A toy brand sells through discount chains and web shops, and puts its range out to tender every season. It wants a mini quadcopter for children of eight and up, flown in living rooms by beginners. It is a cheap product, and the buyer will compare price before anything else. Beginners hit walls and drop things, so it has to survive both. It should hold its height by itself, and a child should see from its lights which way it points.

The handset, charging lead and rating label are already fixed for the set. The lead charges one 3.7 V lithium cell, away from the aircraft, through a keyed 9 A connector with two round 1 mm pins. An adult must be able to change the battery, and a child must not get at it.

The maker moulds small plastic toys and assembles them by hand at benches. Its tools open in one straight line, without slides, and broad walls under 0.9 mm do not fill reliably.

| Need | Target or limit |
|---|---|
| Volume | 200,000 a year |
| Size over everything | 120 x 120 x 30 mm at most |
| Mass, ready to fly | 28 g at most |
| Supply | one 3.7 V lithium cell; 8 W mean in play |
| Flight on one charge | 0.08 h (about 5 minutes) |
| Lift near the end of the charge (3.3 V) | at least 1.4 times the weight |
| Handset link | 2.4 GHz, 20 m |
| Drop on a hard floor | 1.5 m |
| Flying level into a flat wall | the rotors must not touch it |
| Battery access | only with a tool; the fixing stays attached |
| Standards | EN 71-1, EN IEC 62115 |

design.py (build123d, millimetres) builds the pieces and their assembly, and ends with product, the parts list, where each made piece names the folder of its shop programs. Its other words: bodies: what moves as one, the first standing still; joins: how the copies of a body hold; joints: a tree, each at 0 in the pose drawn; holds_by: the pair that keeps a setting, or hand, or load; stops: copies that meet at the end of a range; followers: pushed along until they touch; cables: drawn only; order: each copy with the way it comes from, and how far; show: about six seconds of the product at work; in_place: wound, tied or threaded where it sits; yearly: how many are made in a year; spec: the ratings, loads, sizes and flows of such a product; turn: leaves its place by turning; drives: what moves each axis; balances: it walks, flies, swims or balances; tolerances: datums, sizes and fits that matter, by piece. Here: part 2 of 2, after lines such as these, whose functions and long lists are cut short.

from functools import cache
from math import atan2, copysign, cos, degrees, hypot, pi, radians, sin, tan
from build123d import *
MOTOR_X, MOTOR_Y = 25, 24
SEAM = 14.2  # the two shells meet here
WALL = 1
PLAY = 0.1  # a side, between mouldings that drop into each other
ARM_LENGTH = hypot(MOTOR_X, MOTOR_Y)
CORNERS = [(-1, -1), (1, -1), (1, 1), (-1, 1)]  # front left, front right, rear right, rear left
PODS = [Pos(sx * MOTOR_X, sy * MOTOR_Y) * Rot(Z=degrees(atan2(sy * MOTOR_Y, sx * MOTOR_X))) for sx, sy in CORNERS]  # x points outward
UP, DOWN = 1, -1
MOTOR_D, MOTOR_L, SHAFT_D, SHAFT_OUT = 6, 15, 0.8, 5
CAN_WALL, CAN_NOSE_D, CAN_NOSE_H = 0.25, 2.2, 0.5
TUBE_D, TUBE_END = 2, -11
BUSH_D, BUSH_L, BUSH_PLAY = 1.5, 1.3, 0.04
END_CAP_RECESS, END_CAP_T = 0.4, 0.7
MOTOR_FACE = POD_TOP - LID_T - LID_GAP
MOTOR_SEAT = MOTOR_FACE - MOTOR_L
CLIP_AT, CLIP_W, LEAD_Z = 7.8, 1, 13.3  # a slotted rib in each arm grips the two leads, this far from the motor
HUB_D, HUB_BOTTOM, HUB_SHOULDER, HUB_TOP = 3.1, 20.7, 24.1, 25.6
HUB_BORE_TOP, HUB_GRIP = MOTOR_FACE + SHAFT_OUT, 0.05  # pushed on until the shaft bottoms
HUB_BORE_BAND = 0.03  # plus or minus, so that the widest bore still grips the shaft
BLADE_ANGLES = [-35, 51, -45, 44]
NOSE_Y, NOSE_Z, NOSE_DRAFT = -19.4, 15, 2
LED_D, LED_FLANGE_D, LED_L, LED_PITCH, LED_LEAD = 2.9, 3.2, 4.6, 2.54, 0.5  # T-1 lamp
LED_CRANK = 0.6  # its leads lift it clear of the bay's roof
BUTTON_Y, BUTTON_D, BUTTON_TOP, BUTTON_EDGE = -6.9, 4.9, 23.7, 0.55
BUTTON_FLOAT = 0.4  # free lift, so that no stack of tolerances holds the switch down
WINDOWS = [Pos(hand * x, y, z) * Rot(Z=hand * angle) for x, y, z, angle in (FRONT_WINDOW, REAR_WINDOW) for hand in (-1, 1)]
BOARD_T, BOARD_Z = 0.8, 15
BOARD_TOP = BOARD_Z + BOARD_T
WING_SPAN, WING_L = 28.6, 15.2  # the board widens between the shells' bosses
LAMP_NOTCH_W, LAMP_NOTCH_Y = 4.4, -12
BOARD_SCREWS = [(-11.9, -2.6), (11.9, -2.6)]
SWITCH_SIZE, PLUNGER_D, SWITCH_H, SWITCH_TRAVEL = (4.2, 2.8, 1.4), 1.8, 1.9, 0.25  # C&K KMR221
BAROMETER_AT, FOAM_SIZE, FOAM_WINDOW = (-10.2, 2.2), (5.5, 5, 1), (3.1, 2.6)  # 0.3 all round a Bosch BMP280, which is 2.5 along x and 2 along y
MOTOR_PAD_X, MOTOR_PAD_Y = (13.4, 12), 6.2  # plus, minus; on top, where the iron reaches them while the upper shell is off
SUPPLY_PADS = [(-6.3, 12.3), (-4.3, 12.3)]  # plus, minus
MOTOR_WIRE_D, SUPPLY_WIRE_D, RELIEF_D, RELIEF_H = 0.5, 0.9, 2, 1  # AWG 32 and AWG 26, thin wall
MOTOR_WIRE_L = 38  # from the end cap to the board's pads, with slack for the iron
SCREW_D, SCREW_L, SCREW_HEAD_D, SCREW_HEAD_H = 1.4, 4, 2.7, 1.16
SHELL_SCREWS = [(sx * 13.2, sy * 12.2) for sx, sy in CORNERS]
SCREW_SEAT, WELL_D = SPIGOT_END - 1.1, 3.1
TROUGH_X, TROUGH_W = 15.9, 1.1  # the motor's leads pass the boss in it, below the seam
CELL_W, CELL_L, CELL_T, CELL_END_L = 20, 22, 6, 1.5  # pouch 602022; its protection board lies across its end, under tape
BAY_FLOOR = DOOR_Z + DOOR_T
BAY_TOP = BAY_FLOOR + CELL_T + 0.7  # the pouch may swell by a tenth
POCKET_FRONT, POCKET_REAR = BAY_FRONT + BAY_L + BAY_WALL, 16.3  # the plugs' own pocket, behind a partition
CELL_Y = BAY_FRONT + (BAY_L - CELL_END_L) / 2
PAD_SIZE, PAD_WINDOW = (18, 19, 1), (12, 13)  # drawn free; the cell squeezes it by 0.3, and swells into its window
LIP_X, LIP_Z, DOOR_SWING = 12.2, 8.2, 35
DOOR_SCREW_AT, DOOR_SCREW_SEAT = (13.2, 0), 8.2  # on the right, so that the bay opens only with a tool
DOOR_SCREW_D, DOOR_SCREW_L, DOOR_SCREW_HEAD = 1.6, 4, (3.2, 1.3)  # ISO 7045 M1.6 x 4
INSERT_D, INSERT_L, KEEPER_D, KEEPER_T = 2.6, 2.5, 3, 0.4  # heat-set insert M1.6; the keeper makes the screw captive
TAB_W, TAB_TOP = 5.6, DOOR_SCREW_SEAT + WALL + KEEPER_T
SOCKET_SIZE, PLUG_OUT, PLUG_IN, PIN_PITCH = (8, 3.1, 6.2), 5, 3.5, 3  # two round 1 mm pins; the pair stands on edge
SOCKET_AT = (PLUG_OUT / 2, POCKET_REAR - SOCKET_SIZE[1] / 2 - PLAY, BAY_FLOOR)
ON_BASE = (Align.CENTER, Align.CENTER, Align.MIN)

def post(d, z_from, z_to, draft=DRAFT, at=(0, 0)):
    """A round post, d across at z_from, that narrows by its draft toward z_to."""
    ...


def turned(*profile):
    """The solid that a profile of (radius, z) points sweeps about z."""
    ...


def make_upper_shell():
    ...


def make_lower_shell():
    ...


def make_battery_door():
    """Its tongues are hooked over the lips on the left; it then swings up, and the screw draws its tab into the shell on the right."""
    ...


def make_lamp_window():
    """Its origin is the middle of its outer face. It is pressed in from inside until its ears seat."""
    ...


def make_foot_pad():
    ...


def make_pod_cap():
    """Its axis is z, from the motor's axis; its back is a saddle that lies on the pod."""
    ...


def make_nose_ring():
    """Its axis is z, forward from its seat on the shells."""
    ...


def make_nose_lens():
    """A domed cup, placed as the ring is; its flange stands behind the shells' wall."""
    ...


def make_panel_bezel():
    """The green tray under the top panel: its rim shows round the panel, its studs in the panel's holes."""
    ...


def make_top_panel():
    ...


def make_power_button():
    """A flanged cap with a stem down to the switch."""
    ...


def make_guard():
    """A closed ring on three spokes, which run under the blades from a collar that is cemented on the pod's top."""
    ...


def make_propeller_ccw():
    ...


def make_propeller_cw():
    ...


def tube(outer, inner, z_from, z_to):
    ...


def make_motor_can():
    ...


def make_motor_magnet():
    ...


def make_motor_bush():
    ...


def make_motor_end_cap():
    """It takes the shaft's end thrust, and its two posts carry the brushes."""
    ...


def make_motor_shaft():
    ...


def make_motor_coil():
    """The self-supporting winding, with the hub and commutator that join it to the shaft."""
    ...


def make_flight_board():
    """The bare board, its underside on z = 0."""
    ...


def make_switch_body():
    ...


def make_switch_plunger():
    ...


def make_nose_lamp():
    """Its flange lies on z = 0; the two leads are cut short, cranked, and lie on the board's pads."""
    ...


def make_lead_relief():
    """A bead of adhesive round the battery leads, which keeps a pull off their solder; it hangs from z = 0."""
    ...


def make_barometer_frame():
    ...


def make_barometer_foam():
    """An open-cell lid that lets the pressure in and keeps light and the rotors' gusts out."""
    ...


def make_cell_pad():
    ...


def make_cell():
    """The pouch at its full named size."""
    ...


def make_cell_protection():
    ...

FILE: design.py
def plug_nose(grow):
    """The part of the plug that enters the socket, keyed by one cut corner, in the socket's coordinates."""
    length, thickness, width = SOCKET_SIZE
    with BuildPart() as nose:
        with BuildSketch(Plane.YZ.offset(-length / 2)) as face, Locations((0, width / 2)):
            Rectangle(thickness - 1 + grow, width - 1 + grow)
            chamfer(face.vertices().group_by(Axis.Y)[-1].sort_by(Axis.X)[-1], 0.6)
        extrude(amount=PLUG_IN)
    return nose.part


def make_battery_socket():
    with BuildPart() as socket:
        Box(*SOCKET_SIZE, align=ON_BASE)
        fillet(socket.edges().filter_by(Axis.X), 0.5)
        add(plug_nose(-0.02), mode=Mode.SUBTRACT)
    return socket.part


def make_battery_plug():
    """Its grooved body gives the fingers a grip."""
    length, thickness, width = SOCKET_SIZE
    with BuildPart() as plug:
        with Locations((-(length + PLUG_OUT) / 2, 0)):
            Box(PLUG_OUT, thickness, width, align=ON_BASE)
            fillet(plug.edges().filter_by(Axis.X), 0.5)
            with GridLocations(PLUG_OUT / 4, thickness, 3, 2):
                Box(0.5, 0.4, width, align=ON_BASE, mode=Mode.SUBTRACT)
        add(plug_nose(0))
    return plug.part


def make_door_screw():
    head_d, head_h = DOOR_SCREW_HEAD
    with BuildPart() as screw:
        add([post(DOOR_SCREW_D, 0, -DOOR_SCREW_L, 0), post(head_d, 0, head_h, 0)])
        chamfer(screw.faces().sort_by(Axis.Z)[0].edges(), 0.2)
        fillet(screw.faces().sort_by(Axis.Z)[-1].edges(), 0.7)
        with Locations((0, 0, head_h)), PolarLocations(0, 2, angular_range=180):
            Box(1.6, 0.4, 1.4, mode=Mode.SUBTRACT)
    return screw.part


def make_door_insert():
    with BuildPart() as insert:
        add(tube(INSERT_D, DOOR_SCREW_D, -INSERT_L, 0))
    return insert.part


def make_screw_keeper():
    """A retaining washer that grips the door screw's thread."""
    with BuildPart() as keeper:
        add(tube(KEEPER_D, DOOR_SCREW_D - 0.05, 0, KEEPER_T))
    return keeper.part


def make_screw():
    with BuildPart() as screw:
        add(turned((0, -SCREW_L), (0.15, -SCREW_L), (SCREW_D / 2, -SCREW_L + 1.1), (SCREW_D / 2, 0), (SCREW_HEAD_D / 2, 0),
                   (SCREW_HEAD_D / 2, SCREW_HEAD_H), (0, SCREW_HEAD_H)))
        fillet(screw.faces().sort_by(Axis.Z)[-1].edges(), 0.5)
        with Locations((0, 0, SCREW_HEAD_H)), PolarLocations(0, 2, angular_range=180):
            Box(1.5, 0.35, 1.2, mode=Mode.SUBTRACT)
    return screw.part


# ---------------------------------------------------------------- the product

ROTORS = ["front left rotor", "front right rotor", "rear right rotor", "rear left rotor"]
PROPELLERS = ["Propeller CCW-1", "Propeller CW-1", "Propeller CCW-2", "Propeller CW-2"]
HANDS = [1, -1, 1, -1]
MOTORS = [pod * Pos(Z=MOTOR_FACE) for pod in PODS]
SPINS = [Pos(pod.position) * Rot(Z=angle) for pod, angle in zip(PODS, BLADE_ANGLES)]
NOSE = Location((0, NOSE_Y, NOSE_Z), (90, 0, 0))
LAMP_Y = LAMP_NOTCH_Y - 0.1

BLACK, GREEN, WHITE, MILKY = "#1b1b1d plastic", "#9bd510 plastic", "#f4f1f2 plastic", "#a9adac plastic"
MOTOR = (f"coreless motor 6 x 15, shaft 0.8, 3.7 V, 50000 rpm free, 1.9 ohm, 0.8 A with its propeller; ordered with the shaft {SHAFT_OUT} out "
         f"and AWG 32 leads, {MOTOR_WIRE_D} across and {MOTOR_WIRE_L} long")
CELL = "lithium polymer pouch cell 602022, 3.7 V, 0.18 Ah, 25 C lasting, 50 C in bursts, with protection board and PTC thermistor"
CONNECTOR = "2 round pins of 1 mm, keyed, 9 A (BT2.0 type)"
SWITCH = "tactile switch KMR221, 4.2 x 2.8 x 1.9, surface mount, 2 N"


def made(folder, material, finish, **more):
    return {"folder": folder, "material": material, "finish": finish, **more}


def bought(name, material, finish, grams):
    return {"bought": name, "material": material, "finish": finish, "grams": grams}


def motor_parts(n):
    return [f"Motor {part}-{n}" for part in ("can", "magnet", "end cap", "shaft", "coil")] + [f"Motor bush-{2 * n - 1}", f"Motor bush-{2 * n}"]


def lead(d, colour, *points):
    """A wire through points, each with the way that it runs there."""
    return {"d": d, "finish": f"{colour} plastic", "through": [["airframe", [round(v, 2) for v in spot], [round(v, 3) for v in way]]
                                                               for spot, way in points]}


def motor_leads(k):
    """From the end cap, up the groove, through the arm's clip and the trough beside the screw boss, and onto the top of the board."""
    (sx, sy), wires = CORNERS[k], []
    outward, across = Vector(sx * MOTOR_X, sy * MOTOR_Y).normalized(), Vector(sx * MOTOR_Y, -sy * MOTOR_X).normalized()
    up, end_cap, boss_y, pad_z = Vector(0, 0, 1), MOTOR_SEAT + END_CAP_RECESS, SHELL_SCREWS[2][1], BOARD_TOP + MOTOR_WIRE_D / 2
    for off, pad_x, colour in zip((MOTOR_WIRE_D / 2, -MOTOR_WIRE_D / 2), MOTOR_PAD_X, ("red", "blue") if HANDS[k] > 0 else ("white", "black")):
        at = lambda inward, z: PODS[k].position - outward * inward + across * off + up * z
        wires.append(lead(MOTOR_WIRE_D, colour, (at(0.2, end_cap), -up), (at(1.75, end_cap - 1.55), -outward),
                          (at(3.3, end_cap), up), (at(3.3, 11.4), up), (at(5.1, LEAD_Z), -outward), (at(CLIP_AT + WALL, LEAD_Z), -outward),
                          ((sx * (TROUGH_X + off), sy * boss_y, LEAD_Z), (0, -sy, 0)),
                          ((sx * (pad_x + 1.8), sy * (9.3 - off), SEAM + 0.2), (-sx * 0.7, -sy * 0.6, 0.7)),
                          ((sx * pad_x, sy * (WING_L / 2 - 0.8), pad_z + 0.1), (-sx * 0.2, -sy, 0)),
                          ((sx * pad_x, sy * (MOTOR_PAD_Y - 0.6), pad_z), (0, -sy, 0))))
    return wires


def battery_leads():
    """From the cell round the partition to its plug; from the board along the pocket and back to the socket, 25 mm, so that it can be drawn out."""
    (x, y, _), (length, _, width), wires = SOCKET_AT, SOCKET_SIZE, []
    plug_end, socket_end, bend = x - length / 2 - PLUG_OUT, x + length / 2, 3.1 * SUPPLY_WIRE_D
    cell_end, run_y = CELL_Y + CELL_L / 2 + CELL_END_L, POCKET_FRONT + SUPPLY_WIRE_D / 2 + PLAY
    for way, pad, far_z, colour in zip((UP, DOWN), SUPPLY_PADS, (BAY_FLOOR + 0.5, BAY_TOP - 0.7), ("red", "black")):
        z, shift = BAY_FLOOR + (width + way * PIN_PITCH) / 2, (way == DOWN) * SUPPLY_WIRE_D
        wires.append(lead(SUPPLY_WIRE_D, colour, ((plug_end - 0.5, cell_end, z - way), (-1, 0.3, 0)),
                          ((plug_end - bend, (cell_end + y) / 2 + 0.2, z - way / 2), (0, 1, way * 0.3)), ((plug_end, y, z), (1, 0, 0))))
        wires.append(lead(SUPPLY_WIRE_D, colour, ((*pad, BOARD_Z), (0, 0, -1)), ((*pad, BOARD_Z - RELIEF_H), (0, 0, -1)),
                          ((pad[0] + 4.5, run_y, 9.4 + 1.2 * shift), (1, 0, -0.2)), ((socket_end - shift, run_y, far_z), (1, 0, 0)),
                          ((socket_end + bend + 0.5 - shift, (run_y + y) / 2, (far_z + z) / 2), (0, y - run_y, z - far_z)), ((socket_end, y, z), (-1, 0, 0))))
    return wires


product = {
    "name": "Toy quadcopter drone",
    "yearly": 200000,
    "pieces": {
        "Upper shell": made("upper_shell", "ABS", BLACK, set=True),
        "Lower shell": made("lower_shell", "ABS", BLACK),
        "Battery door": made("battery_door", "ABS", BLACK),
        "Top panel": made("top_panel", "ABS", BLACK),
        "Panel bezel": made("panel_bezel", "ABS", GREEN),
        "Power button": made("power_button", "ABS", GREEN),
        "Nose ring": made("nose_ring", "ABS", GREEN),
        "Pod cap": made("pod_cap", "PP", GREEN),
        "Nose lens": made("nose_lens", "PC", MILKY),
        "Lamp window": made("lamp_window", "PC", MILKY),
        "Guard": made("guard", "ABS", WHITE),
        "Propeller CW": made("propeller_cw", "PA6", WHITE),
        "Propeller CCW": made("propeller_ccw", "PA6", WHITE),
        "Foot pad": made("foot_pad", "rubber EPDM", "black rubber"),
        "Cell pad": made("cell_pad", "foam", "dark grey foam"),
        "Barometer frame": made("barometer_frame", "foam", "dark grey foam"),
        "Barometer foam": made("barometer_foam", "foam", "dark grey foam"),
        "Flight board": made("flight_board", "FR4", "green"),
        "Motor can": bought(MOTOR, "steel, nickel plated", "nickel", 0.62),
        "Motor magnet": bought(MOTOR, "neodymium magnet", "dark grey paint", 0.7),
        "Motor bush": bought(MOTOR, "sintered bronze", "bronze", 0.01),
        "Motor end cap": bought(MOTOR, "nylon, with precious metal brushes", "black plastic", 0.04),
        "Motor shaft": bought(MOTOR, "stainless steel", "steel", 0.07),
        "Motor coil": bought(MOTOR, "copper", "copper", 0.25),
        "Cell": bought(CELL, "foil pouch, lithium polymer", "silver foil", 4.4),
        "Cell protection": bought(CELL, "circuit board under polyimide tape", "yellow plastic", 0.3),
        "Battery plug": bought(f"battery plug, {CONNECTOR}", "nylon", "white plastic", 0.2),
        "Battery socket": bought(f"battery socket, {CONNECTOR}", "nylon", "white plastic", 0.25),
        "Power switch": bought(SWITCH, "stainless steel and nylon", "steel", 0.04),
        "Switch plunger": bought(SWITCH, "nylon", "black plastic", 0.005),
        "Nose lamp": bought("LED 3 mm, red, 10 mA", "epoxy", "clear", 0.08),
        "Lead relief": bought("neutral silicone adhesive, one bead", "silicone", "white rubber", 0.01),
        "Screw": {"bought": "TAPPING 1.4x4"},
        "Door screw": {"bought": "ISO7045 M1.6x4"},
        "Door insert": {"bought": "INSERT M1.6x2.5"},
        "Screw keeper": bought("screw retaining washer for M1.6, 3 x 0.4", "nylon", "white plastic", 0.003),
    },
    "bodies": {
        "airframe": ["Lower shell-1"],
        **{rotor: [PROPELLERS[k], f"Motor shaft-{k + 1}", f"Motor coil-{k + 1}"] for k, rotor in enumerate(ROTORS)},
        "button": ["Power button-1"],
        "plunger": ["Switch plunger-1"],
    },
    "joins": [
        ["Top panel-1", "Panel bezel-1", "glue"],
        ["Upper shell-1", "Panel bezel-1", "stake"],
        ["Nose lens-1", "Nose ring-1", "glue"],
        ["Door insert-1", "Lower shell-1", "press"],  # set hot
        ["Screw keeper-1", "Door screw-1", "press"],
        ["Battery plug-1", "Battery socket-1", "press"],  # held by its sprung contacts, which are not drawn
        ["Cell protection-1", "Cell-1", "solder"],
        ["Power switch-1", "Flight board-1", "solder"],
        ["Nose lamp-1", "Flight board-1", "solder"],
        ["Lead relief-1", "Flight board-1", "glue"],
        ["Cell pad-1", "Lower shell-1", "glue"],
        ["Barometer frame-1", "Flight board-1", "glue"],
        ["Barometer foam-1", "Barometer frame-1", "glue"],  # by the frame's adhesive; the lid has none, as it lies on the sensor's vent
        *[[f"Lamp window-{n}", "Lower shell-1", "press"] for n in range(1, 5)],
        *[[f"Foot pad-{n}", "Lower shell-1", "glue"] for n in range(1, 5)],
        *[[f"Motor can-{n}", shell, "press"] for n in range(1, 5) for shell in ("Lower shell-1", "Upper shell-1")],  # on the crush ribs
        *[[f"Guard-{n}", "Upper shell-1", "glue"] for n in range(1, 5)],
        # A cap grips the two half pegs together, and snaps over their bead
        *[[f"Pod cap-{n}", shell, "press"] for n in range(1, 5) for shell in ("Upper shell-1", "Lower shell-1")],
        *[[PROPELLERS[k], f"Motor shaft-{k + 1}", "press"] for k in range(4)],
    ],
    "joints": [
        *[{"name": rotor, "type": "hinge", "on": "airframe", "moves": rotor, "at": list(MOTORS[k].position), "axis": [0, 0, HANDS[k]]}
          for k, rotor in enumerate(ROTORS)],
        {"name": "power button", "type": "slide", "on": "airframe", "moves": "button", "at": [0, BUTTON_Y, BUTTON_TOP], "axis": [0, 0, -1],
         "range": [-BUTTON_FLOAT, SWITCH_TRAVEL], "holds_by": "hand"},  # it rests on the plunger, whose dome returns it
        {"name": "switch", "type": "slide", "on": "airframe", "moves": "plunger", "at": [0, BUTTON_Y, BOARD_TOP + SWITCH_H], "axis": [0, 0, -1],
         "range": [0, SWITCH_TRAVEL]},
    ],
    "followers": [{"joint": "switch", "between": ["Switch plunger-1", "Power button-1"], "toward": -1}],
    "stops": [
        {"joint": "power button", "at": -BUTTON_FLOAT, "between": ["Power button-1", "Top panel-1"]},
        {"joint": "power button", "at": SWITCH_TRAVEL, "between": ["Power button-1", "Switch plunger-1"]},
        {"joint": "switch", "at": SWITCH_TRAVEL, "between": ["Switch plunger-1", "Power switch-1"]},
    ],
    # Speed is the motor's free speed. It gives 0.7 mN m for each ampere, less 0.04 A of friction; peak is the 1.2 A that the controller's ramp allows.
    # At 3.7 V it turns its propeller at 32000 rpm on 0.7 A (0.8 A from a full cell), for 11 g of lift; at 3.3 V it lifts 9.5 g.
    # It hovers at 24500 rpm on 0.43 A.
    "drives": [{"joint": rotor, "by": [f"Motor can-{k + 1}", f"Motor coil-{k + 1}"], "rated": 0.00035, "peak": 0.0008, "speed": 300000,
                "brake": False} for k, rotor in enumerate(ROTORS)],
    "balances": True,
    "tolerances": {name: {"features": [{"at": [0, 0, (HUB_BOTTOM + HUB_BORE_TOP) / 2], "size": [-HUB_BORE_BAND, HUB_BORE_BAND]}]}
                   for name in ("Propeller CW", "Propeller CCW")},
    # Rails. VBAT: the cell, 3.7 V, through its protection, the 9 A plug and two AWG 26 leads to J1: 1.8 A in hover, 3.2 A at full power,
    #   4.8 A while all four rotors spin up, and 6.2 A with all four blocked (4.2 V over 1.9 / 4 + 0.2 ohm), against the cell's 9 A in bursts.
    #   +3V0: U5 from VBAT, 3.0 V, 50 mA, for the controller U1, the radio U2, the gyroscope U3, the barometer U4 and the lamps.
    # Motors: Q1 to Q4 (5.7 A each) switch the low side of M1 to M4, through two AWG 32 leads in each arm: 0.8 A each at full power, 1.9 A blocked.
    #   They have no brakes or encoders. Every 20 ms the controller drops the gates for 0.3 ms and reads the motors' own voltage through R41 to R44;
    #   a blocked rotor gives none, and all four are cut within 0.2 s, when its coil has warmed by 15 K.
    # Sensors and the four underside lamps, red in front and green behind, sit on the board; the nose lamp is soldered to its front edge.
    # Stop: the switch, which carries under 0.1 mA, enables U5, and the controller holds that on. At a second press it lets go, the rail drops,
    #   and the gates' pull-downs cut all four motors.
    "cables": [*(wire for k in range(4) for wire in motor_leads(k)), *battery_leads()],
    "order": [
        {"put": ["Upper shell-1"]},
        {"put": [f"Guard-{n}" for n in range(1, 5)], "from": [0, 0, 1], "travel": 15},  # in a jig that sets their direction
        {"group": "panel", "steps": [{"put": ["Panel bezel-1"]}, {"put": ["Top panel-1"], "from": [0, 0, 1], "travel": 10},
                                     {"put": ["Power button-1"], "from": [0, 0, -1], "travel": 12}]},
        {"put": ["@panel"], "from": [0, 0, -1], "travel": 20},  # the four pins are then staked
        {"group": "nose", "steps": [{"put": ["Nose ring-1"]}, {"put": ["Nose lens-1"], "from": [0, 1, 0], "travel": 10}]},
        {"put": ["@nose"], "from": [0, 0, -1], "travel": 20},
        {"group": "board", "steps": [{"put": ["Flight board-1"]},
                                     {"put": ["Power switch-1", "Switch plunger-1"], "from": [0, 0, 1], "travel": 10},
                                     {"put": ["Nose lamp-1"], "from": [0, -1, 0], "travel": 10},
                                     {"put": ["Barometer frame-1"], "from": [0, 0, 1], "travel": 10},
                                     {"put": ["Barometer foam-1"], "from": [0, 0, 1], "travel": 10},
                                     {"put": ["Lead relief-1"], "in_place": "poured"}]},
        # All that has leads goes into the open lower shell, and is pressed or screwed fast there before the shells meet
        {"group": "belly", "steps": [{"put": ["Lower shell-1"]},
                                     {"put": ["Door insert-1", "Cell pad-1", *(f"Foot pad-{n}" for n in range(1, 5))], "from": [0, 0, -1], "travel": 15},
                                     {"put": [f"Lamp window-{n}" for n in range(1, 5)], "from": [0, 0, 1], "travel": 15},
                                     # the socket hangs on the board's leads, and goes down through the open top of its pocket ahead of the board
                                     {"put": ["Battery socket-1"], "from": [0, 0, 1], "travel": 15},
                                     {"put": ["@board"], "from": [0, 0, 1], "travel": 15},
                                     {"put": ["Screw-5", "Screw-6"], "from": [0, 0, 1], "travel": 15},
                                     # one at a time, leads in the groove; they are then pressed into clip and trough, and soldered from above
                                     *[{"put": motor_parts(n), "from": [0, 0, 1], "travel": 25} for n in range(1, 5)]]},
        {"put": ["@belly"], "from": [0, 0, -1], "travel": 25},
        {"put": [f"Screw-{n}" for n in range(1, 5)], "from": [0, 0, -1], "travel": 20},
        *[{"put": [f"Pod cap-{k + 1}"], "from": [sx * MOTOR_X / ARM_LENGTH, sy * MOTOR_Y / ARM_LENGTH, 0], "travel": 6}
          for k, (sx, sy) in enumerate(CORNERS)],
        {"put": PROPELLERS, "from": [0, 0, 1], "travel": 12},
        {"put": ["Cell-1", "Cell protection-1"], "from": [0, 0, -1], "travel": 20},
        # The plug is mated with the socket drawn out on its leads, and the pair is laid back into the pocket
        {"put": ["Battery plug-1"], "path": [[-PLUG_IN - PLAY, 0, 0], [0, 0, -15]]},
        {"group": "door", "steps": [{"put": ["Battery door-1"]}, {"put": ["Screw keeper-1"], "from": [0, 0, 1], "travel": 10}]},
        {"put": ["@door"], "turn": {"at": [-LIP_X, 0, LIP_Z - 1], "axis": [0, 1, 0], "angle": DOOR_SWING}, "path": [[0.35, 0, -0.2], [0, 0, -15]]},
        {"put": ["Door screw-1"], "from": [0, 0, -1], "travel": 10},  # through the keeper, which from then on holds it in the door
    ],
    "show": [
        {"move": {"power button": SWITCH_TRAVEL}, "seconds": 0.4},
        {"move": {"power button": 0}, "light": True, "seconds": 0.4},
        {"move": {rotor: 360 for rotor in ROTORS}, "seconds": 1.2},
        {"move": {rotor: 3240 for rotor in ROTORS}, "seconds": 3, "steady": True},
        {"move": {rotor: 3600 for rotor in ROTORS}, "seconds": 1},
    ],
    "spec": {"size": [105, 105, 25], "grams": 26, "volts": 3.7, "watts": 8, "run_hours": 0.08, "use": "toy, indoor", "drop_mm": 1500,
             "loads": [{"on": "Battery door-1", "newtons": 35, "way": [0, 0, -1], "at": [0, CELL_Y, BAY_FLOOR]}]},  # the cell, in a landing from that height
}

if __name__ == "__main__":
    cap, guard, foot, screw = make_pod_cap(), make_guard(), make_foot_pad(), make_screw()
    ccw, cw, window = make_propeller_ccw(), make_propeller_cw(), make_lamp_window()
    can, magnet, bush = make_motor_can(), make_motor_magnet(), make_motor_bush()
    end_cap, shaft, coil = make_motor_end_cap(), make_motor_shaft(), make_motor_coil()

    assembly = Compound(children=[
        Location() * make_lower_shell(),  # Lower shell-1
        Location() * make_upper_shell(),  # Upper shell-1
        Location() * make_battery_door(),  # Battery door-1
        Location() * make_panel_bezel(),  # Panel bezel-1
        Location() * make_top_panel(),  # Top panel-1
        Location((0, BUTTON_Y, 0)) * make_power_button(),  # Power button-1
        NOSE * make_nose_ring(),  # Nose ring-1
        NOSE * make_nose_lens(),  # Nose lens-1
        *[place * window for place in WINDOWS],  # Lamp window
        *[pod * Location((0, 0, SEAM), (0, 90, 0)) * cap for pod in PODS],  # Pod cap
        *[pod * guard for pod in PODS],  # Guard
        *[pod * foot for pod in PODS],  # Foot pad
        *[spin * ccw for spin in SPINS[0::2]],  # Propeller CCW
        *[spin * cw for spin in SPINS[1::2]],  # Propeller CW
        *[motor * can for motor in MOTORS],  # Motor can
        *[motor * magnet for motor in MOTORS],  # Motor magnet
        *[motor * Pos(Z=z) * bush for motor in MOTORS for z in (CAN_NOSE_H - BUSH_L, TUBE_END)],  # Motor bush
        *[motor * end_cap for motor in MOTORS],  # Motor end cap
        *[motor * shaft for motor in MOTORS],  # Motor shaft
        *[motor * coil for motor in MOTORS],  # Motor coil
        Location((0, 0, BOARD_Z)) * make_flight_board(),  # Flight board-1
        Location((0, BUTTON_Y, BOARD_TOP)) * make_switch_body(),  # Power switch-1
        Location((0, BUTTON_Y, BOARD_TOP)) * make_switch_plunger(),  # Switch plunger-1
        Location((0, LAMP_Y, BOARD_TOP + LED_LEAD / 2 + LED_CRANK), (90, 0, 0)) * make_nose_lamp(),  # Nose lamp-1
        Location((0, 0, BOARD_Z)) * make_lead_relief(),  # Lead relief-1
        Location((0, CELL_Y, BAY_TOP - PAD_SIZE[2])) * make_cell_pad(),  # Cell pad-1
        Location((*BAROMETER_AT, BOARD_TOP)) * make_barometer_frame(),  # Barometer frame-1
        Location((*BAROMETER_AT, BOARD_TOP + FOAM_SIZE[2])) * make_barometer_foam(),  # Barometer foam-1
        Location((0, CELL_Y, BAY_FLOOR)) * make_cell(),  # Cell-1
        Location((0, CELL_Y, BAY_FLOOR)) * make_cell_protection(),  # Cell protection-1
        Location(SOCKET_AT) * make_battery_socket(),  # Battery socket-1
        Location(SOCKET_AT) * make_battery_plug(),  # Battery plug-1
        *[Location((*at, SCREW_SEAT), (180, 0, 0)) * screw for at in SHELL_SCREWS],  # Screw
        *[Location((*at, BOARD_TOP)) * screw for at in BOARD_SCREWS],  # Screw
        Location((*DOOR_SCREW_AT, DOOR_SCREW_SEAT), (180, 0, 0)) * make_door_screw(),  # Door screw-1
        Location((*DOOR_SCREW_AT, TAB_TOP), (180, 0, 0)) * make_door_insert(),  # Door insert-1
        Location((*DOOR_SCREW_AT, TAB_TOP - KEEPER_T)) * make_screw_keeper(),  # Screw keeper-1
    ])
